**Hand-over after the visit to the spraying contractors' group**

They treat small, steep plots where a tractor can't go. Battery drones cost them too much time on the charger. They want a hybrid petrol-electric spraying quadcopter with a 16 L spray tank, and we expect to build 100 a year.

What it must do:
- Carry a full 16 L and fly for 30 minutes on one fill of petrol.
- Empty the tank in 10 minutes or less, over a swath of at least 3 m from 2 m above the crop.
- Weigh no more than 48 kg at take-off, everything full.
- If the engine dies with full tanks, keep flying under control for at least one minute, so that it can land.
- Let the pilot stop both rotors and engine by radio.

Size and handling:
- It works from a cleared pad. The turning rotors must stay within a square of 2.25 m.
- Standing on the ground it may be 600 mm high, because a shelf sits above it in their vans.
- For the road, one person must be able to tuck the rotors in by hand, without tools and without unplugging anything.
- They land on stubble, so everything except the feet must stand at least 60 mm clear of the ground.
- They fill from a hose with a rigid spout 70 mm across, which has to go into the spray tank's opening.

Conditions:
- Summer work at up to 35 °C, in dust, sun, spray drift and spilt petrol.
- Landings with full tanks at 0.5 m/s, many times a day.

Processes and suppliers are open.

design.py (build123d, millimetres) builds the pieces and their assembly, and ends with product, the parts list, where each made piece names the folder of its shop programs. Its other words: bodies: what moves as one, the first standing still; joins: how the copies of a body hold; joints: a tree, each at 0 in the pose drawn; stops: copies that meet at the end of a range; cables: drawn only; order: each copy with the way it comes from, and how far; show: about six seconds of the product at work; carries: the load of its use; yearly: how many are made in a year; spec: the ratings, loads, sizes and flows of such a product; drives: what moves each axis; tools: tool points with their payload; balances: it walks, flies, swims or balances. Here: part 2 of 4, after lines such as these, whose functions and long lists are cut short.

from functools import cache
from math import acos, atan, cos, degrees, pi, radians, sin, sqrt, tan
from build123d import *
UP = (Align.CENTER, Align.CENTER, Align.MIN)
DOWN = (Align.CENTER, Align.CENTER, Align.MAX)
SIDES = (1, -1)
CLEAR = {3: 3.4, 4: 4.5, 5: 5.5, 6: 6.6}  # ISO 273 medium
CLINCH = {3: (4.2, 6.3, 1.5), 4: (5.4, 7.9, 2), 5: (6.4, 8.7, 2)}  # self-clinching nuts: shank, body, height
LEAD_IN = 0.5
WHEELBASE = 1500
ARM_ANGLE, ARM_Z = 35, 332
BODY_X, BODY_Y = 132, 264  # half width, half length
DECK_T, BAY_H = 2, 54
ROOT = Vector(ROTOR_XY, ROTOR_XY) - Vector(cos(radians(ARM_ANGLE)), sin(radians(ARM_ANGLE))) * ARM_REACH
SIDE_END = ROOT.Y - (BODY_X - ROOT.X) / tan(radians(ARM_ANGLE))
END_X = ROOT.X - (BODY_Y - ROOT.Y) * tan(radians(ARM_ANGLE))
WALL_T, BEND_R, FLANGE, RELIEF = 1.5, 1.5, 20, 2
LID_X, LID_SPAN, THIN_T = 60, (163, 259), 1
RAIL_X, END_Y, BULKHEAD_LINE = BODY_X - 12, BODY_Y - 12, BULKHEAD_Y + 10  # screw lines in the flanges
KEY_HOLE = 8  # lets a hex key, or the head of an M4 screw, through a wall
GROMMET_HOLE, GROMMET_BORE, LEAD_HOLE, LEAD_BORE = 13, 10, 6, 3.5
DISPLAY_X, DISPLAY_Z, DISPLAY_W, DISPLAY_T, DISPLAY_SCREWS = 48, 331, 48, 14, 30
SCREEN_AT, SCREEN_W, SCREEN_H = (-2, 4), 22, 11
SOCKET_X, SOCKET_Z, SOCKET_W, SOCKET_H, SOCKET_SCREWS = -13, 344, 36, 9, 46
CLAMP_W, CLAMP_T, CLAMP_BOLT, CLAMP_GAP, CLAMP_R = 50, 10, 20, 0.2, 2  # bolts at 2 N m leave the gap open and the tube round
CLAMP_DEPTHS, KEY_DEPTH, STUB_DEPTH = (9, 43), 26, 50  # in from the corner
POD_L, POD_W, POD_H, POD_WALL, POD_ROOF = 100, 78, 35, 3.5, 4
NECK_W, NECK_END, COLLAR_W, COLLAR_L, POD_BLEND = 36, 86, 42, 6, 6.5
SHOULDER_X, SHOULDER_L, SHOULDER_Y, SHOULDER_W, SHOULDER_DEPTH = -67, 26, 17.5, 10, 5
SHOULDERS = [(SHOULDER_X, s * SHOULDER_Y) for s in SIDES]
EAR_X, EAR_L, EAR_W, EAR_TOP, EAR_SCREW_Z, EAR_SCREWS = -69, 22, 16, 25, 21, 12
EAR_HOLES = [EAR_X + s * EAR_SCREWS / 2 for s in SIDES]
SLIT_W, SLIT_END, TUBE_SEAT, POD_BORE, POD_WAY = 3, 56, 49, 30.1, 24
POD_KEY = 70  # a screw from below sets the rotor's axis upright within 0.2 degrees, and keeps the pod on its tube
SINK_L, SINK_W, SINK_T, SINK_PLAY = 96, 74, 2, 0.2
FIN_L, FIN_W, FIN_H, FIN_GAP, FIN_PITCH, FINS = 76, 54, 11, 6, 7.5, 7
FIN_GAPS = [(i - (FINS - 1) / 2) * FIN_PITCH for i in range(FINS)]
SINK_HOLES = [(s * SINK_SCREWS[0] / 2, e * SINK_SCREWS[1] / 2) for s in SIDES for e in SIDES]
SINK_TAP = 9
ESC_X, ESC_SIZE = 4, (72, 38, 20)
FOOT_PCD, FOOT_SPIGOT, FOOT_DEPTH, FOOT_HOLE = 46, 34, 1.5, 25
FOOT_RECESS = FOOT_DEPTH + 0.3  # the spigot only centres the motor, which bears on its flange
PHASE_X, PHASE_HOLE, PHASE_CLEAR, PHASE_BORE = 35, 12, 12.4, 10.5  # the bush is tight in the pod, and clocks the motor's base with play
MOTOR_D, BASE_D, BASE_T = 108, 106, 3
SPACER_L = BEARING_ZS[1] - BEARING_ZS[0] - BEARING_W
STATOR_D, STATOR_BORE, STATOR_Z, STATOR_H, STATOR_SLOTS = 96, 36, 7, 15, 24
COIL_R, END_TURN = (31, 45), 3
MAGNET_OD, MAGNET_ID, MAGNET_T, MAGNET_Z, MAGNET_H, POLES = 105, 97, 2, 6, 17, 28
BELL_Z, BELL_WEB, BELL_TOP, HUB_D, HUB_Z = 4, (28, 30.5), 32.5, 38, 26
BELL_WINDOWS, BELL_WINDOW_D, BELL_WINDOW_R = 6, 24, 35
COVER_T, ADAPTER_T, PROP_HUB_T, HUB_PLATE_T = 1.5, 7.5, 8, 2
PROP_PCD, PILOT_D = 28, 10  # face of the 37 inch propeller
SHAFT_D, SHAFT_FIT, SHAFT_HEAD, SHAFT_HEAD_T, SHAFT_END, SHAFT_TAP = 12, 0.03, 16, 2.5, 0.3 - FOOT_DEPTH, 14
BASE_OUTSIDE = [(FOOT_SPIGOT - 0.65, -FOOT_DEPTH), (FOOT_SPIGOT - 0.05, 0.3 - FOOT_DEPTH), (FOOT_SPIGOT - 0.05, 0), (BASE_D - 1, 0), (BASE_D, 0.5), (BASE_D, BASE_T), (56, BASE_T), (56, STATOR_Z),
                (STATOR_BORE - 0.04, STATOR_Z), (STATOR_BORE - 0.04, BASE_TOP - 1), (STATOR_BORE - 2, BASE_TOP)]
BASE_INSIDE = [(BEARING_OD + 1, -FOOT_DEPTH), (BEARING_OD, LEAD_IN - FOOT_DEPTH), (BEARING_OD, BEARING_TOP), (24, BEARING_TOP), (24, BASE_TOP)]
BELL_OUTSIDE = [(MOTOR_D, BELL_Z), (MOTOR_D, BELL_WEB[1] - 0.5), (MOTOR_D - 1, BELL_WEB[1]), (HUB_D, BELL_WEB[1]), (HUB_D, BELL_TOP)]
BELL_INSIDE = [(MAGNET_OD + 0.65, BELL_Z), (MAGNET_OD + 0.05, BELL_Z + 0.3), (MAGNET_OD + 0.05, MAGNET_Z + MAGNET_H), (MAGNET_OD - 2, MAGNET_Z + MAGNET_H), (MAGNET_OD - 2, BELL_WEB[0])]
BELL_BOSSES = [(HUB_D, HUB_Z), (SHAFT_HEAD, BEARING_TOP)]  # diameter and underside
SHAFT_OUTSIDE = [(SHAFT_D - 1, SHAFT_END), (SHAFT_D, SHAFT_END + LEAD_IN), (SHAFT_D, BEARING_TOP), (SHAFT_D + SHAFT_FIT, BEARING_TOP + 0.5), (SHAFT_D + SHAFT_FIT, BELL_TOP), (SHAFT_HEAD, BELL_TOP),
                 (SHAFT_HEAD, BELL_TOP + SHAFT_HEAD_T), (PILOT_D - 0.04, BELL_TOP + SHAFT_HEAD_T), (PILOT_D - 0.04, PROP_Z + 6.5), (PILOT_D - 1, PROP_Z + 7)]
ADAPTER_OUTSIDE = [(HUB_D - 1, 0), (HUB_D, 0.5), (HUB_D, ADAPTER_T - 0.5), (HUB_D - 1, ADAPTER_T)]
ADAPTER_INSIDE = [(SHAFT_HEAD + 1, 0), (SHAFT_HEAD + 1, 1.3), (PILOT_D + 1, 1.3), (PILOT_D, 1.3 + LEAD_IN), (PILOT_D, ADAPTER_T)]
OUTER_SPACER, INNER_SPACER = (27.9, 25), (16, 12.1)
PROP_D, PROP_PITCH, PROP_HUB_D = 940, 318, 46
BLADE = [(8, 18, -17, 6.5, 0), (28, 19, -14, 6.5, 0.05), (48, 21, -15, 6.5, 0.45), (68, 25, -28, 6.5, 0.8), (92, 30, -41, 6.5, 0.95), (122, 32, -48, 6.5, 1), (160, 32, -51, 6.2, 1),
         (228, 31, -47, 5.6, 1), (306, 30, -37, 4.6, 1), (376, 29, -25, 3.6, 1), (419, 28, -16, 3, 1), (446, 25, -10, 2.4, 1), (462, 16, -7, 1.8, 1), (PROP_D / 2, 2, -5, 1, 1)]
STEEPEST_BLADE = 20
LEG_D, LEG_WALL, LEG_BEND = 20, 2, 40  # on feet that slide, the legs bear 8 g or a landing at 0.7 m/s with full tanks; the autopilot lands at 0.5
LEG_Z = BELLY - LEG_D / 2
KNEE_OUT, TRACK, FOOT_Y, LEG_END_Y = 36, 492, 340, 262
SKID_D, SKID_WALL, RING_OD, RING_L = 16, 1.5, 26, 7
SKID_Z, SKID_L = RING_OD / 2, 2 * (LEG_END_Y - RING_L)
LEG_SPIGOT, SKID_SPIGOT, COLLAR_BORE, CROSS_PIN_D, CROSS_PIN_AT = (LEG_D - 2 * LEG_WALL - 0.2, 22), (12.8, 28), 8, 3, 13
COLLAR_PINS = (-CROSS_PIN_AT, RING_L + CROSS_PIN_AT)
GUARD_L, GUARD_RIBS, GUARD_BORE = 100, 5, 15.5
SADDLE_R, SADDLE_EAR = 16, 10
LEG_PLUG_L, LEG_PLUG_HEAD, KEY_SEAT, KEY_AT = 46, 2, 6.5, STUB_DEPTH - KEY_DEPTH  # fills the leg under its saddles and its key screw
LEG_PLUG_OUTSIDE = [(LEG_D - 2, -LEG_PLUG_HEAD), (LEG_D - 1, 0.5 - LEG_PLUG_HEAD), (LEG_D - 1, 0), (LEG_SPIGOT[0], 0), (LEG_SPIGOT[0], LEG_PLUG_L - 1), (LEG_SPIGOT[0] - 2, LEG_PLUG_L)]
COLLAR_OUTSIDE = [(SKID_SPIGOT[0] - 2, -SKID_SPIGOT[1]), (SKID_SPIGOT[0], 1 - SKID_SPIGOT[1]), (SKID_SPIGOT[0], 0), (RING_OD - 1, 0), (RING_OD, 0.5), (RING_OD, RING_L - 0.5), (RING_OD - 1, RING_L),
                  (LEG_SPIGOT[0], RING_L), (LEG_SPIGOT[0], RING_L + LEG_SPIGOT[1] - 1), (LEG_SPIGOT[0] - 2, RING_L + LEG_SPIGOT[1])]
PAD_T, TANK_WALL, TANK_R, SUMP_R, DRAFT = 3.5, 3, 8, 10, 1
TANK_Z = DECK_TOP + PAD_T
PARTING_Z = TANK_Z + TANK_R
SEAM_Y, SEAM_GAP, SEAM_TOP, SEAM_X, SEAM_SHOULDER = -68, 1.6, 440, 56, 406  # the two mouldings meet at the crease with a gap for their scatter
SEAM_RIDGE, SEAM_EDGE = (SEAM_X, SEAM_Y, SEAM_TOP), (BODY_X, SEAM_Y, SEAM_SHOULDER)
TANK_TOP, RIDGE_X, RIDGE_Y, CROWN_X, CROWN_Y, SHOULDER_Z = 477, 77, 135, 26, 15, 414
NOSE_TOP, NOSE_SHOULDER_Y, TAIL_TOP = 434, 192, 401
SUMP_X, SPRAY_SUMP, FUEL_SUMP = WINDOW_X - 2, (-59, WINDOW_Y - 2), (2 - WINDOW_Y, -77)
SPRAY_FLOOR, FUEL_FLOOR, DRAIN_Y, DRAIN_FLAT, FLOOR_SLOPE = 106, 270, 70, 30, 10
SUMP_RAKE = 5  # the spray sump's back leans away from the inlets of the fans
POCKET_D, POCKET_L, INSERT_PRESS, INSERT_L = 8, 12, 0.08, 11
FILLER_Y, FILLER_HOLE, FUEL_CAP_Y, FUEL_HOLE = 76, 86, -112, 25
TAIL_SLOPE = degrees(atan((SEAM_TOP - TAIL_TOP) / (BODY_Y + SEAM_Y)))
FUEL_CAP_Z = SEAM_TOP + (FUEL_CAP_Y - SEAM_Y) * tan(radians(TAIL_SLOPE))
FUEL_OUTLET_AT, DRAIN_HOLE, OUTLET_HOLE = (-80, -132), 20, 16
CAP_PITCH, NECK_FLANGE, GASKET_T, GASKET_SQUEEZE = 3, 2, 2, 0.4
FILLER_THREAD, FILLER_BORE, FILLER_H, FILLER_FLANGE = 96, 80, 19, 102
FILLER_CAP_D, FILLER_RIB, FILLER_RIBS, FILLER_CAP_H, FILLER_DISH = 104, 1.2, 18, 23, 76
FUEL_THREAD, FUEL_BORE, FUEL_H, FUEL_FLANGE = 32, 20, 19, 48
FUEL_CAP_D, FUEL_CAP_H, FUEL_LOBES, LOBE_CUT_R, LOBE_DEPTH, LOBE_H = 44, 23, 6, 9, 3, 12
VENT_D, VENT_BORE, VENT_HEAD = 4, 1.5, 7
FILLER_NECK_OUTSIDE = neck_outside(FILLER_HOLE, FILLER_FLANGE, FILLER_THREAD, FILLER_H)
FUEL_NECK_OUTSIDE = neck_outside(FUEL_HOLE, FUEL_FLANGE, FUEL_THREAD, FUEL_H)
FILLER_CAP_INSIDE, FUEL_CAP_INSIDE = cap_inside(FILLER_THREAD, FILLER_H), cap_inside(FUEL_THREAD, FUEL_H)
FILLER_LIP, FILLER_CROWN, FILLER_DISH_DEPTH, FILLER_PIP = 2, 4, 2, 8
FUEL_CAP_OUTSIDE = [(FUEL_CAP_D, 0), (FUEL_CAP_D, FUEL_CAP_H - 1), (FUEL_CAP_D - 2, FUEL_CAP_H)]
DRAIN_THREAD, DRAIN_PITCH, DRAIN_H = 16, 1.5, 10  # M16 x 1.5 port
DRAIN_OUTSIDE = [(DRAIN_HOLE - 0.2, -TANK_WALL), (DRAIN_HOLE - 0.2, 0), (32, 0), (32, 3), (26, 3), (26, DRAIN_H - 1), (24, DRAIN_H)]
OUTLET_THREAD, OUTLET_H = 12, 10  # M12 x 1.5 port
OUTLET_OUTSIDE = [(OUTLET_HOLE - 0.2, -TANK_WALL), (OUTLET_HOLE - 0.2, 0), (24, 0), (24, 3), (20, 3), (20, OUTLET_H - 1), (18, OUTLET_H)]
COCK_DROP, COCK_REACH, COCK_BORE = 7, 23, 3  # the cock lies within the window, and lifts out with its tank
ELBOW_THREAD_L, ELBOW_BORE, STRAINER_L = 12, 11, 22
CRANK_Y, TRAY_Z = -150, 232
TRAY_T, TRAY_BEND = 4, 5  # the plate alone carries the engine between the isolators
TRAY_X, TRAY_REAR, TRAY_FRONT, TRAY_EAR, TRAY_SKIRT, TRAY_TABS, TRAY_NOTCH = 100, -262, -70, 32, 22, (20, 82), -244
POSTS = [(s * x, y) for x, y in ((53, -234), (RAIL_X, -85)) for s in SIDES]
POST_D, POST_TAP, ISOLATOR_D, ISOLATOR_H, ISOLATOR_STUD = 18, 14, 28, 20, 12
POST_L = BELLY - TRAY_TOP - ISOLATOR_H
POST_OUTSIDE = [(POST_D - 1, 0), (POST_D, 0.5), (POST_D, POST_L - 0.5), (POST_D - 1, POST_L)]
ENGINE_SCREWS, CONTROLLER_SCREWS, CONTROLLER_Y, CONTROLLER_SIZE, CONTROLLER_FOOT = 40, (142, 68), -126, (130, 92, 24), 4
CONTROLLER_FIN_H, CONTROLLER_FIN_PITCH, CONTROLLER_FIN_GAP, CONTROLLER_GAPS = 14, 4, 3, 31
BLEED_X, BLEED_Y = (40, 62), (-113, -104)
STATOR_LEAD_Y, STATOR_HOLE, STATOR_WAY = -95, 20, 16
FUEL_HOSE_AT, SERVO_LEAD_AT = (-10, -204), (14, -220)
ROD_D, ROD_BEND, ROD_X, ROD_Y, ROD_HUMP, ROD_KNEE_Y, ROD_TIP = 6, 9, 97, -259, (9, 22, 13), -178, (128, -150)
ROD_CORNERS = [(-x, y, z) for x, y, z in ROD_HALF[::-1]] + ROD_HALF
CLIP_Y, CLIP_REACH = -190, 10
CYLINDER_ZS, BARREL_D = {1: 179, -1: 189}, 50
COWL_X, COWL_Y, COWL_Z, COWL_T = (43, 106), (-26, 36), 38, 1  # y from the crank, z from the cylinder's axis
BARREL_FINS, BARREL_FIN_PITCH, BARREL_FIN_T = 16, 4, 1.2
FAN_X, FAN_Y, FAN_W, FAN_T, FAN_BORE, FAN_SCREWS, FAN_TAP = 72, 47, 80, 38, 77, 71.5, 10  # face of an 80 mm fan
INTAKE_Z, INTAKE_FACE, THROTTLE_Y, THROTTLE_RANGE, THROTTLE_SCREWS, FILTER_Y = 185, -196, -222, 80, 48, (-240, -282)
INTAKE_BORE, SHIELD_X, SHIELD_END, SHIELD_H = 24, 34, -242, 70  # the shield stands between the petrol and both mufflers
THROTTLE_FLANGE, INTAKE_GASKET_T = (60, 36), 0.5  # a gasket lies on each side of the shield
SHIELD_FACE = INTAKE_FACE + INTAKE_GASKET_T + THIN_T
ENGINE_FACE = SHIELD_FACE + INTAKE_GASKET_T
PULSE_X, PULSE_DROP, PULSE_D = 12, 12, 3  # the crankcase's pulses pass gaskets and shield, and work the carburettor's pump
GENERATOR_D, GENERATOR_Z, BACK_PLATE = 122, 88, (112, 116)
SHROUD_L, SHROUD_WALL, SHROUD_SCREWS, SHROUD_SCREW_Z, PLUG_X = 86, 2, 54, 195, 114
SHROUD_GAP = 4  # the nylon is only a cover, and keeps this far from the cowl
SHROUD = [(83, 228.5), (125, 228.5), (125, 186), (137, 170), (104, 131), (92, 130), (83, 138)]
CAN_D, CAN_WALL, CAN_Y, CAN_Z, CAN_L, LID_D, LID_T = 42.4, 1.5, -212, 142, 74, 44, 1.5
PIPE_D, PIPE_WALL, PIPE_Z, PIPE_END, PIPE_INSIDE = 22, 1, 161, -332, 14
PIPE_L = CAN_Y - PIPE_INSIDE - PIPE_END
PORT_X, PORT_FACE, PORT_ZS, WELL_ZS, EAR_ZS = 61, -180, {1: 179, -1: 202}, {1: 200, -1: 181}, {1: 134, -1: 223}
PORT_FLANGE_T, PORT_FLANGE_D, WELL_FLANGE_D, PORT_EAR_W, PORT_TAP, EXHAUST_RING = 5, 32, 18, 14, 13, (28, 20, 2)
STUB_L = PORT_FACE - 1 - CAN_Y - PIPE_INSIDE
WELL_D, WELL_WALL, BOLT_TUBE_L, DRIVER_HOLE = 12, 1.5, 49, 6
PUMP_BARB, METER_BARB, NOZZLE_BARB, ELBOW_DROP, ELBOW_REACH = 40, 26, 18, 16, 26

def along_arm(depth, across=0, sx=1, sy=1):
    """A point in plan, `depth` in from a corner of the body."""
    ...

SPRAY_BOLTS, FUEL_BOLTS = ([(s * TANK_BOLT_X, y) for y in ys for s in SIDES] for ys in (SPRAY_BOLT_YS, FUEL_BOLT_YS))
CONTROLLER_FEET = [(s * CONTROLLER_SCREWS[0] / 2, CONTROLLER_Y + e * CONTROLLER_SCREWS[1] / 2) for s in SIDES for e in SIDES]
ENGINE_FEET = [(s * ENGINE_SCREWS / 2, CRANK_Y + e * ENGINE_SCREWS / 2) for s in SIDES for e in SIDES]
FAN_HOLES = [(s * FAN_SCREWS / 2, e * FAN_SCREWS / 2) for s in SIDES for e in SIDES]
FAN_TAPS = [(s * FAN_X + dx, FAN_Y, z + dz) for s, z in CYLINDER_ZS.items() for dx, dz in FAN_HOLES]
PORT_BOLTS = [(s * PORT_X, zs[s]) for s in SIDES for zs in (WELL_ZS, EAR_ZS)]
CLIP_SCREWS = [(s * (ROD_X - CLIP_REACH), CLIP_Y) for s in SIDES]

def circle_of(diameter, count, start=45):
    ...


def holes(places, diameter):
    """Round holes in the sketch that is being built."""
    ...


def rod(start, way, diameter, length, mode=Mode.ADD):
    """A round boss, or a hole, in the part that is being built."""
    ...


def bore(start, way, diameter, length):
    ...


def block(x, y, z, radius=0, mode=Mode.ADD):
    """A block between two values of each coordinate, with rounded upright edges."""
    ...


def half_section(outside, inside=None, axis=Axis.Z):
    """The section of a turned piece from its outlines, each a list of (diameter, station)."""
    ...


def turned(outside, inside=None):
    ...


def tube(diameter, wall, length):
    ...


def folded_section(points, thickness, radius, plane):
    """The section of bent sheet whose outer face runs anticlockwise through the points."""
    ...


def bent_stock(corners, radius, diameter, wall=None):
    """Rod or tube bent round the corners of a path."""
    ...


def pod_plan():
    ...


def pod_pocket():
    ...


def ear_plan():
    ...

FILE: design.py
def make_motor_pod():
    """The rotor's axis is z; the arm comes in from -x."""
    top = POD_H / 2
    with BuildPart() as part:
        extrude(pod_plan(), amount=top, both=True)
        extrude(ear_plan(), amount=EAR_TOP)
        for s in SIDES:
            with BuildSketch(Plane.XY.offset(s * top)):
                with Locations(*SHOULDERS):
                    SlotOverall(SHOULDER_L, SHOULDER_W)
            extrude(amount=-s * SHOULDER_DEPTH, mode=Mode.SUBTRACT)
        with BuildSketch(Plane.XY.offset(-top)):
            add(pod_pocket())
        extrude(amount=POD_H - POD_ROOF, mode=Mode.SUBTRACT)
        with BuildSketch(Plane.XY.offset(-top)):
            SlotOverall(SINK_L + SINK_PLAY, SINK_W + SINK_PLAY)
        extrude(amount=SINK_T, mode=Mode.SUBTRACT)
        bore((-NECK_END, 0, 0), (1, 0, 0), POD_BORE, NECK_END - TUBE_SEAT)
        bore((-NECK_END, 0, 0), (1, 0, 0), POD_WAY, NECK_END - POD_W / 2)
        with Locations(Plane((-NECK_END, 0, 0), z_dir=(1, 0, 0))):
            Cone(POD_BORE / 2 + LEAD_IN, POD_BORE / 2, LEAD_IN, align=UP, mode=Mode.SUBTRACT)
        with BuildSketch():
            with Locations((-NECK_END, 0)):
                SlotOverall(2 * (NECK_END - SLIT_END), SLIT_W)
        extrude(amount=EAR_TOP, mode=Mode.SUBTRACT)
        for x in EAR_HOLES:
            bore((x, 0, EAR_SCREW_Z), (0, 1, 0), CLEAR[3], EAR_W)
            bore((x, 0, EAR_SCREW_Z), (0, -1, 0), 3, EAR_W)
        bore((-POD_KEY, 0, 0), (0, 0, -1), 4, top)
        with BuildSketch(Plane.XY.offset(top)):
            Circle(FOOT_HOLE / 2)
            with PolarLocations(FOOT_PCD / 2, 4, 45):
                Circle(CLEAR[4] / 2)
            with Locations((PHASE_X, 0)):
                Circle(PHASE_HOLE / 2)
        extrude(amount=-POD_ROOF, mode=Mode.SUBTRACT)
        bore((0, 0, top), (0, 0, -1), FOOT_SPIGOT, FOOT_RECESS)
        for x, y in SINK_HOLES:
            bore((x, y, -top), (0, 0, 1), 3, SINK_T + SINK_TAP)
    return part.part


def make_heat_sink():
    """The lid of a pod, fins down."""
    with BuildPart() as part:
        with BuildSketch():
            SlotOverall(SINK_L, SINK_W)
            holes(SINK_HOLES, CLEAR[3])
        extrude(amount=SINK_T)
        with BuildSketch():
            Rectangle(FIN_L, FIN_W)
            SlotOverall(SINK_L, SINK_W, mode=Mode.INTERSECT)
            with Locations(*[(0, y) for y in FIN_GAPS]):
                Rectangle(FIN_L, FIN_GAP, mode=Mode.SUBTRACT)
        extrude(amount=-FIN_H)
    return part.part


def make_speed_controller():
    with BuildPart() as part:
        block((-ESC_SIZE[0] / 2, ESC_SIZE[0] / 2), (-ESC_SIZE[1] / 2, ESC_SIZE[1] / 2), (0, ESC_SIZE[2]), 4)
        chamfer(part.faces().sort_by(Axis.Z)[-1].edges(), 1)
    return part.part


def make_motor_base():
    with BuildPart() as part:
        revolve(half_section(BASE_OUTSIDE, BASE_INSIDE), Axis.Z)
        with PolarLocations(FOOT_PCD / 2, 4, 45):
            Hole(2)
        with Locations((PHASE_X, 0)):
            Hole(PHASE_CLEAR / 2)
    return part.part


def make_motor_bell():
    with BuildPart() as part:
        revolve(half_section(BELL_OUTSIDE, BELL_INSIDE + [(SHAFT_D, BELL_WEB[0]), (SHAFT_D, BELL_TOP - LEAD_IN), (SHAFT_D + 1, BELL_TOP)]), Axis.Z)
        for diameter, underside in BELL_BOSSES:
            with BuildSketch(Plane.XY.offset(underside)):
                Circle(diameter / 2)
                Circle(SHAFT_D / 2, mode=Mode.SUBTRACT)
            extrude(amount=BELL_WEB[0] - underside)
        with PolarLocations(BELL_WINDOW_R, BELL_WINDOWS):
            Hole(BELL_WINDOW_D / 2)
        with PolarLocations(PROP_PCD / 2, 4, 45):
            Hole(2)
    return part.part


def make_motor_shaft():
    with BuildPart() as part:
        revolve(half_section(SHAFT_OUTSIDE), Axis.Z)
        bore((0, 0, SHAFT_END), (0, 0, 1), 5, SHAFT_TAP)
    return part.part


def make_outer_spacer():
    return tube(OUTER_SPACER[0], (OUTER_SPACER[0] - OUTER_SPACER[1]) / 2, SPACER_L)


def make_inner_spacer():
    return tube(INNER_SPACER[0], (INNER_SPACER[0] - INNER_SPACER[1]) / 2, SPACER_L)


def make_motor_cover():
    with BuildPart() as part:
        with BuildSketch():
            Circle(MOTOR_D / 2)
            holes([(0, 0)], SHAFT_HEAD + 0.3)
            holes(circle_of(PROP_PCD, 4), CLEAR[4])
        extrude(amount=COVER_T)
    return part.part


def make_propeller_adapter():
    with BuildPart() as part:
        revolve(half_section(ADAPTER_OUTSIDE, ADAPTER_INSIDE), Axis.Z)
        with PolarLocations(PROP_PCD / 2, 4, 45):
            Hole(CLEAR[4] / 2)
    return part.part


def make_hub_plate():
    with BuildPart() as part:
        with BuildSketch() as plan:
            Circle(PROP_PCD / 2 + 1)
            with PolarLocations(PROP_PCD / 2, 4, 45):
                Circle(5)
            fillet([v for v in plan.vertices() if abs(Vector(v).length - PROP_PCD / 2 - 1) < 0.01 and abs(v.Y) > 1], 2)
            holes([(0, 0)], PILOT_D)
            holes(circle_of(PROP_PCD, 4), CLEAR[4])
            holes(circle_of(20, 4, 0), 4)
        extrude(amount=HUB_PLATE_T)
    return part.part


def slots(radii, width):
    with BuildSketch() as plan:
        with PolarLocations(sum(radii) / 2, STATOR_SLOTS):
            Rectangle(radii[1] - radii[0], width)
    return plan.sketch


def make_stator():
    with BuildPart() as part:
        with BuildSketch():
            Circle(STATOR_D / 2)
            Circle(STATOR_BORE / 2, mode=Mode.SUBTRACT)
            add(slots((COIL_R[0] + 1, STATOR_D), 4), mode=Mode.SUBTRACT)
        extrude(amount=STATOR_H)
    return part.part


def make_winding():
    with BuildPart() as part:
        extrude(slots((COIL_R[0] + 1, COIL_R[1] - 1), 4), amount=STATOR_H)
        with BuildSketch(Plane.XY.offset(-END_TURN), Plane.XY.offset(STATOR_H)):
            Circle(COIL_R[1])
            Circle(COIL_R[0], mode=Mode.SUBTRACT)
        extrude(amount=END_TURN)
    return part.part


def make_magnet_ring():
    with BuildPart() as part:
        with BuildSketch():
            Circle(MAGNET_OD / 2)
            Circle(MAGNET_ID / 2, mode=Mode.SUBTRACT)
            with PolarLocations(MAGNET_ID / 2, POLES):
                Rectangle(2 * MAGNET_T, 2, mode=Mode.SUBTRACT)
        extrude(amount=MAGNET_H)
    return part.part


def blade_section(radius, lead, trail, thickness, share, hand):
    """A cambered aerofoil across the blade, set to the propeller's pitch."""
    slope = share * min(PROP_PITCH / (2 * pi * radius), tan(radians(STEEPEST_BLADE)))
    chord, lift = lead - trail, PROP_HUB_T / 2 + radius / 200

    def point(u, face):
        half = thickness * 1.3 * sqrt(u) * (1 - u) + 0.25 * u
        y = lead - u * chord
        return Vector(radius, hand * y, lift + y * slope + share * 0.14 * chord * u * (1 - u) + face * half)

    stations = (0.02, 0.1, 0.3, 0.55, 0.8, 1)
    points = [point(u, 1) for u in stations[::-1]] + [point(0, 0)] + [point(u, -1) for u in stations]
    return Face(Wire([Edge.make_spline(points, parameters=list(range(len(points)))), Edge.make_line(points[-1], points[0])]))


def propeller(hand):
    with BuildPart() as part:
        Cylinder(PROP_HUB_D / 2, PROP_HUB_T, align=UP)
        with PolarLocations(0, 2):
            add(Solid.make_loft([blade_section(*station, hand).outer_wire() for station in BLADE]))
        Hole(PILOT_D / 2)
        with PolarLocations(PROP_PCD / 2, 4, 45):
            Hole(CLEAR[4] / 2)
    return part.part


def make_anticlockwise_propeller():
    return propeller(1)


def make_clockwise_propeller():
    return propeller(-1)


# ================================================================ landing gear
def leg_corners(side):
    return [(*along_arm(STUB_DEPTH, 0, side), LEG_Z), (*along_arm(-KNEE_OUT, 0, side), LEG_Z), (side * TRACK / 2, FOOT_Y, SKID_Z), (side * TRACK / 2, LEG_END_Y, SKID_Z)]


def leg(side):
    with BuildPart() as part:
        add(bent_stock(leg_corners(side), LEG_BEND, LEG_D, LEG_WALL))
        bore((*along_arm(KEY_DEPTH, 0, side), LEG_Z), (0, 0, 1), CLEAR[4], LEG_D)
        bore((*along_arm(KEY_DEPTH, 0, side), LEG_Z), (0, 0, -1), KEY_HOLE, LEG_D)
        bore((side * TRACK / 2 - LEG_D / 2, LEG_END_Y + CROSS_PIN_AT, SKID_Z), (1, 0, 0), CROSS_PIN_D, LEG_D)
    return part.part


def make_right_leg():
    """Front right; turned about, it is also the rear left leg."""
    return leg(1)


def make_left_leg():
    return leg(-1)


def make_leg_plug():
    """The key screw passes along x, and its head sits on a flat."""
    with BuildPart() as part:
        revolve(half_section(LEG_PLUG_OUTSIDE), Axis.Z)
        bore((KEY_SEAT, 0, KEY_AT), (1, 0, 0), KEY_HOLE, LEG_D)
        bore((KEY_SEAT, 0, KEY_AT), (-1, 0, 0), CLEAR[4], LEG_D)
    return part.part


def make_leg_clamp():
    """A saddle that presses the leg against the lower deck; the leg lies along z, and the deck at +y."""
    with BuildPart() as part:
        with BuildSketch() as plan:
            with Locations((0, -SADDLE_EAR)):
                Rectangle(CLAMP_W, SADDLE_EAR + LEG_D / 2 - CLAMP_GAP, align=(Align.CENTER, Align.MIN))
            fillet(plan.vertices(), CLAMP_R / 2)
            with BuildSketch(mode=Mode.ADD):
                Circle(SADDLE_R)
                Rectangle(CLAMP_W, CLAMP_W, align=(Align.CENTER, Align.MIN), mode=Mode.SUBTRACT)
            fillet([v for v in plan.vertices() if abs(v.Y + SADDLE_EAR) < 0.01 and abs(v.X) < SADDLE_R], 4.5)
            with Locations((0, LEG_D / 2)):
                SlotOverall(2 * LEG_D, LEG_D, rotation=90, mode=Mode.SUBTRACT)
        extrude(amount=CLAMP_T / 2, both=True)
        for s in SIDES:
            bore((s * CLAMP_BOLT, -SADDLE_R, 0), (0, 1, 0), CLEAR[4], BAY_H)
    return part.part


def make_skid():
    with BuildPart() as part:
        add(tube(SKID_D, SKID_WALL, SKID_L))
        for z in (CROSS_PIN_AT, SKID_L - CROSS_PIN_AT):
            bore((-SKID_D / 2, 0, z), (1, 0, 0), CROSS_PIN_D, SKID_D)
    return part.part


def make_skid_collar():
    with BuildPart() as part:
        revolve(half_section(COLLAR_OUTSIDE, COLLAR_BORE), Axis.Z)
        for z in COLLAR_PINS:
            bore((-RING_OD / 2, 0, z), (1, 0, 0), CROSS_PIN_D, RING_OD)
    return part.part


def make_skid_guard():
    step = GUARD_L / GUARD_RIBS
    ribs = [p for i in range(GUARD_RIBS) for p in ((RING_OD - 5, i * step), (RING_OD, i * step + 3), (RING_OD, (i + 1) * step - 3))]
    return turned(ribs + [(RING_OD - 5, GUARD_L)], GUARD_BORE)


# ================================================================ tanks
def facet(a, b, c):
    """The plane through three points, facing up."""
    normal = (Vector(b) - Vector(a)).cross(Vector(c) - Vector(a))
    return Plane(a, z_dir=normal if normal.Z > 0 else -normal)


def upright(point, heading, lean):
    """A wall that faces toward `heading`, and up by `lean` degrees."""
    h, up = radians(heading), radians(lean)
    return Plane(point, z_dir=(cos(h) * cos(up), sin(h) * cos(up), sin(up)))


def both_sides(*planes):
    return [Plane((s * p.origin.X, p.origin.Y, p.origin.Z), z_dir=(s * p.z_dir.X, p.z_dir.Y, p.z_dir.Z)) for p in planes for s in SIDES]


def faceted(planes, radius, wall):
    """The body within the planes, with all edges rounded; less `wall` all round, it is the room inside."""
    with BuildPart() as part:
        Box(WHEELBASE, WHEELBASE, WHEELBASE)
        for plane in planes:
            split(bisect_by=plane.offset(-radius), keep=Keep.BOTTOM)
        offset(amount=radius - wall, kind=Kind.ARC)
    return part.part


def shell_walls(end):
    """The base and upright walls of the tank at the nose (1) or the tail (-1)."""
    return [Plane((0, 0, TANK_Z), z_dir=(0, 0, -1)), upright((0, end * BODY_Y, PARTING_Z), end * 90, DRAFT), upright((0, SEAM_Y + end * SEAM_GAP / 2, PARTING_Z), -end * 90, DRAFT / 2),
            *both_sides(upright((BODY_X, 0, PARTING_Z), 0, DRAFT), upright((ROOT.X, end * ROOT.Y, PARTING_Z), end * ARM_ANGLE, DRAFT))]


def sump_walls(span, floor, rake=DRAFT):
    return [Plane((0, 0, TANK_Z + 2 * SUMP_R)), Plane((0, 0, floor), z_dir=(0, 0, -1)), upright((0, span[0], TANK_Z), -90, -rake), upright((0, span[1], TANK_Z), 90, -DRAFT),
            *both_sides(upright((SUMP_X, 0, TANK_Z), 0, -DRAFT))]


@cache
def spray_tank_body(wall=0):
    crown, ridge, shoulder = (CROWN_X, CROWN_Y, TANK_TOP), (RIDGE_X, RIDGE_Y, TANK_TOP), (BODY_X, NOSE_SHOULDER_Y, SHOULDER_Z)
    top = [Plane((0, 0, TANK_TOP)), facet(SEAM_RIDGE, (0, SEAM_Y, SEAM_TOP), crown), facet(ridge, (0, RIDGE_Y, TANK_TOP), (0, BODY_Y, NOSE_TOP)),
           *both_sides(facet(SEAM_RIDGE, SEAM_EDGE, crown), facet(ridge, shoulder, (BODY_X, 0, SHOULDER_Z)), facet(shoulder, (END_X, SIDE_END, NOSE_TOP + 14), (END_X, BODY_Y, TAIL_TOP)))]
    funnel = [upright((DRAIN_FLAT * cos(radians(h)), DRAIN_Y + DRAIN_FLAT * sin(radians(h)), SPRAY_FLOOR), h, FLOOR_SLOPE - 90) for h in (0, 90, 180, 270)]
    return tank_body(shell_walls(1) + top, sump_walls(SPRAY_SUMP, SPRAY_FLOOR, SUMP_RAKE) + funnel, SPRAY_BOLTS, wall)


@cache
def fuel_tank_body(wall=0):
    corner = (END_X, -BODY_Y, TAIL_TOP)
    top = [facet(SEAM_RIDGE, (0, SEAM_Y, SEAM_TOP), corner), *both_sides(facet(SEAM_RIDGE, SEAM_EDGE, corner))]
    return tank_body(shell_walls(-1) + top, sump_walls(FUEL_SUMP, FUEL_FLOOR), FUEL_BOLTS, wall)


def tank_body(shell, sump, inserts, wall):
    """A faceted shell over a sump, less the pockets of the inserts."""
    with BuildPart() as part:
        add(faceted(shell, TANK_R, wall))
        add(faceted(sump, SUMP_R, wall))
        if wall:
            level = part.faces().filter_by(Axis.Z).filter_by_position(Axis.Z, TANK_Z + wall - 0.1, TANK_Z + wall + 0.1)
            fillet(level.sort_by(SortBy.AREA)[-1].inner_wires()[0].edges(), wall - 0.5)
        with BuildPart(mode=Mode.SUBTRACT) as bosses:
            with Locations(*[(x, y, TANK_Z) for x, y in inserts]):
                Cylinder(POCKET_D / 2 + wall, POCKET_L + wall, align=UP)
            if wall:
                fillet(bosses.edges().group_by(Axis.Z)[-1], wall)
    return part.part


FILLER_AT = Pos(0, FILLER_Y, TANK_TOP)
FUEL_NECK_AT = Pos(0, FUEL_CAP_Y, FUEL_CAP_Z) * Rot(TAIL_SLOPE, 0, 0)
DRAIN_AT = Pos(0, DRAIN_Y, SPRAY_FLOOR) * Rot(180, 0, 0)
OUTLET_AT = Pos(*FUEL_OUTLET_AT, FUEL_FLOOR) * Rot(180, 0, 0)


def tank(body, openings):
    with BuildPart() as part:
        add(body())
        add(body(TANK_WALL), mode=Mode.SUBTRACT)
        for place, diameter in openings:
            with Locations(place):
                Cylinder(diameter / 2, 4 * TANK_WALL, mode=Mode.SUBTRACT)
    return part.part


def make_spray_tank():
    return tank(spray_tank_body, [(FILLER_AT, FILLER_HOLE), (DRAIN_AT, DRAIN_HOLE)])


def make_fuel_tank():
    return tank(fuel_tank_body, [(FUEL_NECK_AT, FUEL_HOLE), (OUTLET_AT, OUTLET_HOLE)])


def make_tank_insert():
    """Without the knurls that melt 0.2 into the pocket's wall."""
    return turned([(POCKET_D + INSERT_PRESS, 0), (POCKET_D + INSERT_PRESS, INSERT_L - 1), (POCKET_D - 1, INSERT_L)], 5)


def make_filler_neck():
    return turned(FILLER_NECK_OUTSIDE, FILLER_BORE)

def make_fuel_neck():
    return turned(FUEL_NECK_OUTSIDE, FUEL_BORE)


def make_drain_boss():
    return turned(DRAIN_OUTSIDE, DRAIN_THREAD)


def make_fuel_outlet():
    return turned(OUTLET_OUTSIDE, OUTLET_THREAD)


def filler_ribs():
    """The cap's grip in plan: narrow ribs, blended into the skirt."""
    with BuildSketch() as plan:
        Circle(FILLER_CAP_D / 2)
        with PolarLocations(FILLER_CAP_D / 2, FILLER_RIBS, 180 / FILLER_RIBS):
            Circle(FILLER_RIB - 0.1)
        fillet([v for v in plan.vertices() if abs(Vector(v).length - FILLER_CAP_D / 2) < 0.01 and abs(v.Y) > 0.01], 3.2)
    return plan.sketch


def make_filler_cap():
    with BuildPart() as part:
        Cylinder(FILLER_CAP_D / 2, FILLER_CAP_H, align=UP)
        fillet(part.edges().sort_by(Axis.Z)[-1], FILLER_CROWN)
        Cylinder(FILLER_CAP_D / 2 + FILLER_RIB, FILLER_LIP, align=UP)
        extrude(filler_ribs(), amount=FILLER_CAP_H - FILLER_CROWN - 1)
        with BuildSketch(Plane.XY.offset(FILLER_CAP_H)):
            Circle(FILLER_DISH / 2)
            Circle(FILLER_PIP / 2, mode=Mode.SUBTRACT)
        extrude(amount=-FILLER_DISH_DEPTH, mode=Mode.SUBTRACT)
        revolve(half_section(FILLER_CAP_INSIDE), Axis.Z, mode=Mode.SUBTRACT)
        Hole(VENT_D / 2)
    return part.part


LOBE_CUTS = circle_of(FUEL_CAP_D + 2 * (LOBE_CUT_R - LOBE_DEPTH), FUEL_LOBES, 0)


def make_fuel_cap():
    with BuildPart() as part:
        revolve(half_section(FUEL_CAP_OUTSIDE), Axis.Z)
        revolve(half_section(FUEL_CAP_INSIDE), Axis.Z, mode=Mode.SUBTRACT)
        for x, y in LOBE_CUTS:
            bore((x, y, FUEL_CAP_H), (0, 0, -1), 2 * LOBE_CUT_R, LOBE_H)
        Hole(VENT_D / 2)
    return part.part


def make_filler_gasket():
    return tube(FILLER_THREAD + 0.6, 8, GASKET_T)


def make_fuel_gasket():
    return tube(FUEL_THREAD + 0.6, 6, GASKET_T)


def make_vent_valve(stem=0):
    """It snaps through a cap's roof, which lies on z = 0; it lets air by and keeps the liquid in."""
    roof = FILLER_CAP_H - FILLER_CAP_INSIDE[-1][1]
    valve = [(VENT_D - 1, -5), (VENT_D, -1.5), (VENT_HEAD, -1), (VENT_HEAD, 0), (VENT_D + 0.2, 0), (VENT_D + 0.2, roof), (VENT_HEAD, roof), (VENT_HEAD - 1, roof + 1)]
    return turned(valve + [(VENT_D, roof + 1), (VENT_D, roof + stem)] * bool(stem), VENT_BORE)


def make_fuel_cock():
    """Drawn open, with its barb along y; the strainer stands in the tank, without its mesh."""
    tip = -OUTLET_H - STRAINER_L
    with BuildPart() as part:
        revolve(half_section([(8, tip), (8, -OUTLET_H), (OUTLET_THREAD, -OUTLET_H), (OUTLET_THREAD, COCK_DROP + 5)]), Axis.Z)
        with BuildSketch():
            RegularPolygon(8, 6, major_radius=False)
        extrude(amount=2.5)
        rod((0, 0, COCK_DROP), (0, 1, 0), 8, 11)
        rod((0, 0, COCK_DROP), (0, 1, 0), 5, COCK_REACH)
        rod((0, 0, COCK_DROP), (-1, 0, 0), 7, 12)
        block((-15, -12), (-4, 14), (COCK_DROP - 2, COCK_DROP + 2), 1)
        bore((0, 0, tip + 1), (0, 0, 1), COCK_BORE, COCK_DROP + 1 - tip)
        bore((0, 0, COCK_DROP), (0, 1, 0), COCK_BORE, COCK_REACH)
        block((-4, 4), (-COCK_BORE / 2, COCK_BORE / 2), (tip + 2, -OUTLET_H - 1), mode=Mode.SUBTRACT)
    return part.part


def make_drain_elbow():
    """The strainer stands in the tank, without its mesh."""
    tip = -ELBOW_THREAD_L - STRAINER_L
    with BuildPart() as part:
        rod((0, 0, 0), (0, 0, -1), DRAIN_THREAD, ELBOW_THREAD_L)
        rod((0, 0, 0), (0, 0, -1), 14, -tip)
        block((-8, 8), (-5, 5), (tip + 2, -ELBOW_THREAD_L - 1), mode=Mode.SUBTRACT)
        with BuildSketch():
            RegularPolygon(11, 6, major_radius=False)
        extrude(amount=6)
        rod((0, 0, 6), (0, 0, 1), 18, 20)
        rod((0, 0, ELBOW_DROP), (0, -1, 0), 18, ELBOW_REACH)
        bore((0, 0, tip + 2), (0, 0, 1), ELBOW_BORE, ELBOW_DROP + 4 - tip)
        bore((0, 0, ELBOW_DROP), (0, -1, 0), ELBOW_BORE, ELBOW_REACH)
    return part.part


# ================================================================ generator set
def bent_tray():
    """The engine tray before it is drilled."""
    bend = TRAY_T + TRAY_BEND
    with BuildPart() as part:
        with BuildSketch() as plan:
            half = [(TRAY_TABS[0] - RELIEF, TRAY_NOTCH), (TRAY_TABS[0] - RELIEF, TRAY_REAR + bend + 2), (TRAY_TABS[1] + TRAY_T, TRAY_REAR + bend + 2), (TRAY_TABS[1] + TRAY_T, TRAY_REAR + 1),
                    (TRAY_X, TRAY_REAR + 1), (TRAY_X, TRAY_FRONT - TRAY_EAR), (RAIL_X + TRAY_EAR / 2 - 2, TRAY_FRONT - TRAY_EAR), (RAIL_X + TRAY_EAR / 2 - 2, TRAY_FRONT)]
            Polygon(*half, *[(-x, y) for x, y in half[::-1]], align=None)
            fillet([v for v in plan.vertices() if abs(v.X) >= TRAY_X], 10)
            fillet([v for v in plan.vertices() if v.Y == TRAY_NOTCH], 6)
            holes(POSTS + ENGINE_FEET, CLEAR[6])
            holes([FUEL_HOSE_AT, SERVO_LEAD_AT], GROMMET_HOLE)
            holes([(0, STATOR_LEAD_Y)], STATOR_HOLE)
            with Locations(*[(s * sum(BLEED_X) / 2, sum(BLEED_Y) / 2) for s in SIDES]):
                RectangleRounded(BLEED_X[1] - BLEED_X[0], BLEED_Y[1] - BLEED_Y[0], 2, mode=Mode.SUBTRACT)
        extrude(amount=TRAY_T)
        skirt = [(TRAY_REAR + bend + 2, TRAY_T), (TRAY_REAR, TRAY_T), (TRAY_REAR, TRAY_T - TRAY_SKIRT)]
        for x in (TRAY_TABS[0], -TRAY_TABS[1]):
            extrude(folded_section(skirt, TRAY_T, TRAY_BEND, Plane.YZ.offset(x)), amount=TRAY_TABS[1] - TRAY_TABS[0], dir=(1, 0, 0))
    return part.part


def make_engine_tray():
    with BuildPart() as part:
        add(bent_tray())
        for x, y in CONTROLLER_FEET + CLIP_SCREWS:
            bore((x, y, 0), (0, 0, 1), CLINCH[4][0], TRAY_T)
        bore((-PORT_X, TRAY_REAR, EAR_ZS[-1] - TRAY_Z), (0, 1, 0), DRIVER_HOLE, TRAY_T)  # lets a driver through to the left muffler's upper bolt
    return part.part


def make_cradle_rod():
    return bent_stock(ROD_CORNERS, ROD_BEND, ROD_D)


def make_rod_clip():
    """A saddle clip over the rod, which lies along y; its foot points to -x."""
    with BuildPart() as part:
        with BuildSketch(Plane.XZ):
            Circle(ROD_D / 2 + 1.2)
            with Locations((0, -ROD_D / 2)):
                Rectangle(CLIP_REACH + 5, 1.2, align=(Align.MAX, Align.MIN))
                Rectangle(ROD_D + 2.4, ROD_D / 2, align=(Align.CENTER, Align.MIN))
                Rectangle(ROD_D, ROD_D / 2, align=(Align.CENTER, Align.MIN), mode=Mode.SUBTRACT)
                Rectangle(4 * ROD_D, ROD_D, align=(Align.CENTER, Align.MAX), mode=Mode.SUBTRACT)
            Circle(ROD_D / 2, mode=Mode.SUBTRACT)
        extrude(amount=7, both=True)
        bore((-CLIP_REACH, 0, -ROD_D), (0, 0, 1), CLEAR[4], ROD_D)
    return part.part


def make_engine_post():
    with BuildPart() as part:
        revolve(half_section(POST_OUTSIDE), Axis.Z)
        bore((0, 0, 0), (0, 0, 1), 6, POST_TAP)
        bore((0, 0, POST_L), (0, 0, -1), 6, POST_TAP)
    return part.part


def make_isolator():
    with BuildPart() as part:
        Cylinder(ISOLATOR_D / 2, ISOLATOR_H, align=UP)
        fillet(part.edges().filter_by(GeomType.CIRCLE), 3)
        rod((0, 0, ISOLATOR_H), (0, 0, 1), 6, ISOLATOR_STUD)
        bore((0, 0, 0), (0, 0, 1), 6, 10)
    return part.part


def port_plan(side):
    """The face of an exhaust port and of its muffler's flange, seen from the tail: x from the port's axis, and the height."""
    with BuildSketch() as plan:
        with Locations((0, (WELL_ZS[side] + EAR_ZS[side]) / 2)):
            SlotCenterToCenter(abs(WELL_ZS[side] - EAR_ZS[side]), PORT_EAR_W, rotation=90)
        for z, diameter in ((PORT_ZS[side], PORT_FLANGE_D), (WELL_ZS[side], WELL_FLANGE_D)):
            with Locations((0, z)):
                Circle(diameter / 2)
        offset(amount=3)
        offset(amount=-3)
    return plan.sketch


def cylinder_in_cowl(s):
    """A finned barrel in its cowl. The fan's ring shuts the front, the air leaves astern, and a stack bleeds some of it up through the tray."""
    z, (inner, outer), (rear, front) = CYLINDER_ZS[s], COWL_X, COWL_Y
    bleed_y = [y - CRANK_Y for y in BLEED_Y]
    with BuildPart() as part:
        block((s * inner, s * outer), COWL_Y, (z - COWL_Z, z + COWL_Z))
        with BuildSketch(Plane.XZ.offset(-FAN_Y)):
            with Locations((s * FAN_X, z)):
                RectangleRounded(FAN_W, FAN_W, 4)
        extrude(amount=FAN_Y - front)
        block((s * (BLEED_X[0] - COWL_T), s * (BLEED_X[1] + COWL_T)), (front, FAN_Y), (z, TRAY_Z))
        bore((s * FAN_X, FAN_Y, z), (0, -1, 0), FAN_BORE, FAN_Y - front - COWL_T)
        block([s * x for x in BLEED_X], bleed_y, (z, TRAY_Z), 2, Mode.SUBTRACT)
        with BuildSketch(*[Plane.YZ.offset(s * (inner + BARREL_FIN_T + i * BARREL_FIN_PITCH) - (s < 0) * (BARREL_FIN_PITCH - BARREL_FIN_T)) for i in range(BARREL_FINS - 1)]):
            with Locations((rear, z)):
                Rectangle(front - rear + COWL_T, 2 * (COWL_Z - COWL_T), align=(Align.MIN, Align.CENTER))
        extrude(amount=BARREL_FIN_PITCH - BARREL_FIN_T, mode=Mode.SUBTRACT)
        rod((0, 0, z), (s, 0, 0), BARREL_D, outer)
        rod((s * outer, 0, z), (s, 0, 0), 16, PLUG_X + 6 - outer)
        with BuildSketch(Plane((s * PORT_X, PORT_FACE - CRANK_Y, 0), x_dir=(1, 0, 0), z_dir=(0, -1, 0))):
            add(port_plan(s))
        extrude(amount=-PORT_TAP - 2)
        for e in SIDES:
            boss = (s * (SHROUD[1][0] - SHROUD_WALL), e * SHROUD_SCREWS / 2, SHROUD_SCREW_Z)
            rod(boss, (-s, 0, 0), 10, SHROUD[1][0] - SHROUD_WALL - outer + 2)
            bore(boss, (-s, 0, 0), 4, 12)
        bore((s * PORT_X, PORT_FACE - CRANK_Y, PORT_ZS[s]), (0, 1, 0), EXHAUST_RING[0] + 0.2, EXHAUST_RING[2])
        bore((s * PORT_X, PORT_FACE - CRANK_Y, PORT_ZS[s]), (0, 1, 0), EXHAUST_RING[1], PORT_TAP)
    return part.part


def make_engine():
    """Crankcase, both cylinders in the cowls that they are sold with, plug caps, and heat-insulating posts for the shrouds; the crank stands on z."""
    intake = ENGINE_FACE - CRANK_Y
    with BuildPart() as part:
        rod((0, 0, BACK_PLATE[1]), (0, 0, 1), 60, 24)
        rod((0, 0, 140), (0, 0, 1), 84, TRAY_Z - 140)
        block((-32, 32), (intake, 0), (INTAKE_Z - 22, INTAKE_Z + 22))
        for s in SIDES:
            add(cylinder_in_cowl(s))
            bore((s * THROTTLE_SCREWS / 2, intake, INTAKE_Z), (0, 1, 0), 5, 12)
        for x, z in PORT_BOLTS:
            bore((x, PORT_FACE - CRANK_Y, z), (0, 1, 0), 5, PORT_TAP)
        for place in FAN_TAPS:
            bore(place, (0, -1, 0), 4, FAN_TAP)
        for x, y in ENGINE_FEET:
            bore((x, y - CRANK_Y, TRAY_Z), (0, 0, -1), 6, 14)
        bore((0, 0, BACK_PLATE[1]), (0, 0, 1), 20.1, 100)
        bore((0, intake, INTAKE_Z), (0, 1, 0), INTAKE_BORE, 20)
        bore((PULSE_X, intake, INTAKE_Z - PULSE_DROP), (0, 1, 0), PULSE_D, 20)
    return part.part


def make_generator_stator():
    with BuildPart() as part:
        rod((0, 0, BACK_PLATE[0]), (0, 0, 1), GENERATOR_D, BACK_PLATE[1] - BACK_PLATE[0])
        rod((0, 0, BACK_PLATE[0]), (0, 0, -1), 50, 4)
        with BuildSketch(Plane.XY.offset(GENERATOR_Z + 5)):
            Circle(GENERATOR_D / 2 - 7)
            add(slots((36, GENERATOR_D), 3), mode=Mode.SUBTRACT)
        extrude(amount=15)
        with Locations((0, 0, BACK_PLATE[1])):
            with PolarLocations(GENERATOR_D / 2 - 7, 6):
                Cylinder(3.5, 4, align=UP)
        Hole(10.05)
    return part.part


def make_generator_rotor():
    """The magnet bell on the end of the crankshaft."""
    with BuildPart() as part:
        rod((0, 0, GENERATOR_Z), (0, 0, 1), GENERATOR_D, BACK_PLATE[0] - GENERATOR_Z - 1.5)
        chamfer(part.edges().sort_by(Axis.Z)[0], 2)
        bore((0, 0, GENERATOR_Z + 3), (0, 0, 1), GENERATOR_D - 12, 30)
        with PolarLocations(34, 6):
            Hole(11, depth=WHEELBASE)
        rod((0, 0, GENERATOR_Z), (0, 0, 1), 20, BACK_PLATE[1] + 100 - GENERATOR_Z)
    return part.part


def make_throttle_body():
    """The carburettor, with its fuel inlet and the servo on top; z is the throttle's axis."""
    face, mouth = INTAKE_FACE - THROTTLE_Y, FILTER_Y[0] - THROTTLE_Y
    x, z = THROTTLE_FLANGE[0] / 2, THROTTLE_FLANGE[1] / 2
    with BuildPart() as part:
        block((-x, x), (face - 5, face), (-z, z))
        block((-18, 18), (mouth, face), (-18, 18), 3)
        rod((0, mouth, 0), (0, -1, 0), 30, 12)
        block((-20, 20), (-12, 12), (18, 41), 2)
        rod((FUEL_HOSE_AT[0], FUEL_HOSE_AT[1] - THROTTLE_Y, 18), (0, 0, 1), 5, 9)
        bore((0, face, 0), (0, -1, 0), INTAKE_BORE, 60)
        bore((PULSE_X, face, -PULSE_DROP), (0, -1, 0), PULSE_D, 10)
        bore((0, 0, -16), (0, 0, 1), 5.05, 46)
        for s in SIDES:
            bore((s * THROTTLE_SCREWS / 2, face, 0), (0, -1, 0), CLEAR[5], 5)
    return part.part


def intake_holes(face, thickness):
    """The ways for mixture, pulse and both screws, astern from y = face, in the part that is being built."""
    bore((0, face, 0), (0, -1, 0), INTAKE_BORE, thickness)
    bore((PULSE_X, face, -PULSE_DROP), (0, -1, 0), PULSE_D, thickness)
    for s in SIDES:
        bore((s * THROTTLE_SCREWS / 2, face, 0), (0, -1, 0), CLEAR[5], thickness)


def make_heat_shield():
    """It is clamped between carburettor and engine, with its wings astern; z = 0 is the intake's axis."""
    with BuildPart() as part:
        extrude(folded_section([(SHIELD_X, SHIELD_END), (SHIELD_X, SHIELD_FACE), (-SHIELD_X, SHIELD_FACE), (-SHIELD_X, SHIELD_END)], THIN_T, THIN_T, Plane.XY), amount=SHIELD_H / 2, both=True)
        fillet(part.edges().filter_by(Axis.X).group_by(Axis.Y)[0], 6)
        intake_holes(SHIELD_FACE, THIN_T)
    return part.part


def make_intake_gasket():
    """It lies astern of y = 0; z = 0 is the intake's axis."""
    with BuildPart() as part:
        with BuildSketch(Plane.XZ):
            Rectangle(*THROTTLE_FLANGE)
        extrude(amount=INTAKE_GASKET_T)
        intake_holes(0, INTAKE_GASKET_T)
    return part.part


def make_throttle_plate():
    with BuildPart() as part:
        rod((0, 0, -16), (0, 0, 1), 5, 46)
        rod((0, -0.5, 0), (0, 1, 0), 23.6, 1)
    return part.part


def make_air_filter():
    length = FILTER_Y[0] - FILTER_Y[1]
    with BuildPart() as part:
        revolve(half_section([(36, 0), (36, 6), (46, 9), (46, length)]), Axis.Z)
        fillet(part.edges().sort_by(Axis.Z)[-1], 2)
        bore((0, 0, 0), (0, 0, 1), 30, length - 6)
    return part.part


def make_generator_controller():
    """Rectifier, starter, ignition and governor. The case stands on its fins; the air comes up into a header at their front, and leaves astern."""
    x, y, h = CONTROLLER_SIZE[0] / 2, CONTROLLER_SIZE[1] / 2, CONTROLLER_SIZE[2]
    header = [at - CONTROLLER_Y for at in BLEED_Y]
    with BuildPart() as part:
        block((-x, x), (-y, y), (0, h), 2)
        block((-BLEED_X[1], BLEED_X[1]), header, (0, CONTROLLER_FIN_H), mode=Mode.SUBTRACT)
        with Locations((0, header[0], 0)):
            with GridLocations(CONTROLLER_FIN_PITCH, 0, CONTROLLER_GAPS, 1):
                Box(CONTROLLER_FIN_GAP, 2 * y, CONTROLLER_FIN_H, align=(Align.CENTER, Align.MAX, Align.MIN), mode=Mode.SUBTRACT)
        bore((0, STATOR_LEAD_Y - CONTROLLER_Y, 0), (0, 0, 1), STATOR_HOLE + 5, CONTROLLER_FOOT)
        for head_x, head_y in ENGINE_FEET:
            block((head_x - 8, head_x + 8), (head_y - CONTROLLER_Y - 7, head_y - CONTROLLER_Y + 7), (0, CONTROLLER_FOOT), mode=Mode.SUBTRACT)
        for foot_x, foot_y in CONTROLLER_FEET:
            s, at = (1 if foot_x > 0 else -1), foot_y - CONTROLLER_Y
            block((s * (x - 3), foot_x + s * 6), (at - 6, at + 6), (0, CONTROLLER_FOOT), 2)
            bore((foot_x, at, 0), (0, 0, 1), CLEAR[4], CONTROLLER_FOOT)
    return part.part


def make_right_shroud():
    """A cover over a cylinder's head and plug, with a scoop that lets the cowl's air out below."""
    with BuildPart() as part:
        with BuildSketch(Plane.XZ) as section:
            Polygon(*SHROUD[::-1], align=None)
            fillet([v for v in section.vertices() if v.X > SHROUD[0][0]], SHROUD_WALL + 1)
        extrude(amount=SHROUD_L / 2, both=True)
        with BuildSketch(Plane.XZ):
            add(section.sketch_local)
            offset(amount=-SHROUD_WALL)
            with Locations((SHROUD[0][0], SHROUD[0][1] - SHROUD_WALL)):
                Rectangle(10, SHROUD[0][1] - SHROUD[-1][1] - SHROUD_WALL - 2, align=(Align.CENTER, Align.MAX))
        extrude(amount=SHROUD_L / 2 - SHROUD_WALL, both=True, mode=Mode.SUBTRACT)
        a, b = Vector(SHROUD[3][0], 0, SHROUD[3][1]), Vector(SHROUD[4][0], 0, SHROUD[4][1])
        with BuildSketch(Plane((a + b) / 2, x_dir=(0, 1, 0), z_dir=(b - a).cross(Vector(0, 1, 0)))):
            with GridLocations(SHROUD_L / 3 - 2, 0, 3, 1):
                RectangleRounded(SHROUD_L / 3 - 6, (b - a).length - 12, 3)
        extrude(amount=2 * SHROUD_WALL, both=True, mode=Mode.SUBTRACT)
        for s in SIDES:
            bore((SHROUD[1][0], s * SHROUD_SCREWS / 2, SHROUD_SCREW_Z), (-1, 0, 0), CLEAR[4], SHROUD_WALL)
        with BuildSketch(Plane.XY.offset(SHROUD[0][1])):
            with Locations((PLUG_X - 10, 0)):
                SlotCenterToCenter(20, 9)
        extrude(amount=-SHROUD_WALL, mode=Mode.SUBTRACT)
        block((0, COWL_X[1] + SHROUD_GAP), (SHROUD_WALL - SHROUD_L / 2, SHROUD_L), (CYLINDER_ZS[1], TRAY_Z), mode=Mode.SUBTRACT)
        block((0, SHROUD[-2][0]), (SHROUD_WALL - SHROUD_L / 2, SHROUD_L), (0, TRAY_Z), mode=Mode.SUBTRACT)
        block((0, FAN_X + FAN_W / 2 + SHROUD_GAP), (COWL_Y[1] - SHROUD_GAP, SHROUD_L), (0, TRAY_Z), mode=Mode.SUBTRACT)
    return part.part


def make_left_shroud():
    with BuildPart() as part:
        add(mirror(make_right_shroud(), Plane.YZ, mode=Mode.PRIVATE))
    return part.part


def make_cooling_fan():
    """It blows toward -z; frame and impeller are one piece."""
    with BuildPart() as part:
        with BuildSketch():
            RectangleRounded(FAN_W, FAN_W, 4)
            Circle(FAN_BORE / 2, mode=Mode.SUBTRACT)
            holes(FAN_HOLES, CLEAR[4])
        extrude(amount=FAN_T)
        Cylinder(17, FAN_T - 1, align=UP)
        with PolarLocations(FAN_BORE / 4, 4, 45):
            Box(FAN_BORE / 2 + 1, 3, 3, align=UP)
        with Locations((0, 0, 0.6 * FAN_T)):
            with PolarLocations(25, 7):
                Box(22, 20, 1.2, rotation=(45, 0, 0))
    return part.part


def muffler_can(side):
    with BuildPart() as part:
        add(tube(CAN_D, CAN_WALL, CAN_L))
        bore((0, 0, PIPE_Z - CAN_Z), (0, -1, 0), PIPE_D, CAN_D)
        bore((0, 0, PORT_ZS[side] - CAN_Z), (0, 1, 0), PIPE_D, CAN_D)
        bore((0, -CAN_D, WELL_ZS[side] - CAN_Z), (0, 1, 0), WELL_D, 2 * CAN_D)
    return part.part


def make_right_muffler_can():
    return muffler_can(1)


def make_left_muffler_can():
    return muffler_can(-1)


def muffler_flange(side):
    """It stands 6 off the can, which leaves room for the beads."""
    with BuildPart() as part:
        with BuildSketch():
            add(port_plan(side))
            holes([(0, PORT_ZS[side])], PIPE_D)
            holes([(0, WELL_ZS[side]), (0, EAR_ZS[side])], CLEAR[5])
        extrude(amount=PORT_FLANGE_T)
    return part.part


def make_right_muffler_flange():
    return muffler_flange(1)


def make_left_muffler_flange():
    return muffler_flange(-1)


def make_muffler_lid():
    with BuildPart() as part:
        Cylinder(LID_D / 2, LID_T, align=UP)
    return part.part


def make_exhaust_pipe():
    return tube(PIPE_D, PIPE_WALL, PIPE_L)


def make_muffler_inlet():
    return tube(PIPE_D, PIPE_WALL, STUB_L)


def make_muffler_bolt_tube():
    """The well: the bolt's head passes down it, and bears on the flange."""
    return tube(WELL_D, WELL_WALL, BOLT_TUBE_L)


def make_display():
    """Its face looks along z."""
    with BuildPart() as part:
        block((-DISPLAY_W / 2, DISPLAY_W / 2), (-DISPLAY_W / 2, DISPLAY_W / 2), (0, DISPLAY_T), 5)
        fillet(part.faces().sort_by(Axis.Z)[-1].edges(), 1.5)
        with Locations((*SCREEN_AT, DISPLAY_T)):
            Box(SCREEN_W, SCREEN_H, 1, align=DOWN, mode=Mode.SUBTRACT)
        with Locations((0, -13, DISPLAY_T)):
            with GridLocations(9, 0, 4, 1):
                Cylinder(2.5, 1.2, align=UP)  # three keys and the lamp
        bore((15, 2, DISPLAY_T), (0, 0, -1), 3, 3)
        for s in SIDES:
            bore((s * DISPLAY_SCREWS / 2, 0, 0), (0, 0, 1), 3, 7)
    return part.part


def make_display_screen():
    with BuildPart() as part:
        Box(SCREEN_W, SCREEN_H, 0.8, align=UP)
    return part.part


def make_service_socket():
    """Its mouth looks along z; z = 0 is the inside of the wall."""
    with BuildPart() as part:
        block((-SOCKET_SCREWS / 2 - 4, SOCKET_SCREWS / 2 + 4), (-6, 6), (-5, 0), 2)
        block((-SOCKET_W / 2, SOCKET_W / 2), (-SOCKET_H / 2, SOCKET_H / 2), (-10, WALL_T + 2), 2)
        with Locations((0, -1, WALL_T + 2)):
            with GridLocations(6.5, 0, 5, 1):
                Box(4.5, 3.5, 5, align=DOWN, mode=Mode.SUBTRACT)
        with GridLocations(SOCKET_SCREWS, 0, 2, 1):
            Hole(1.5)
    return part.part
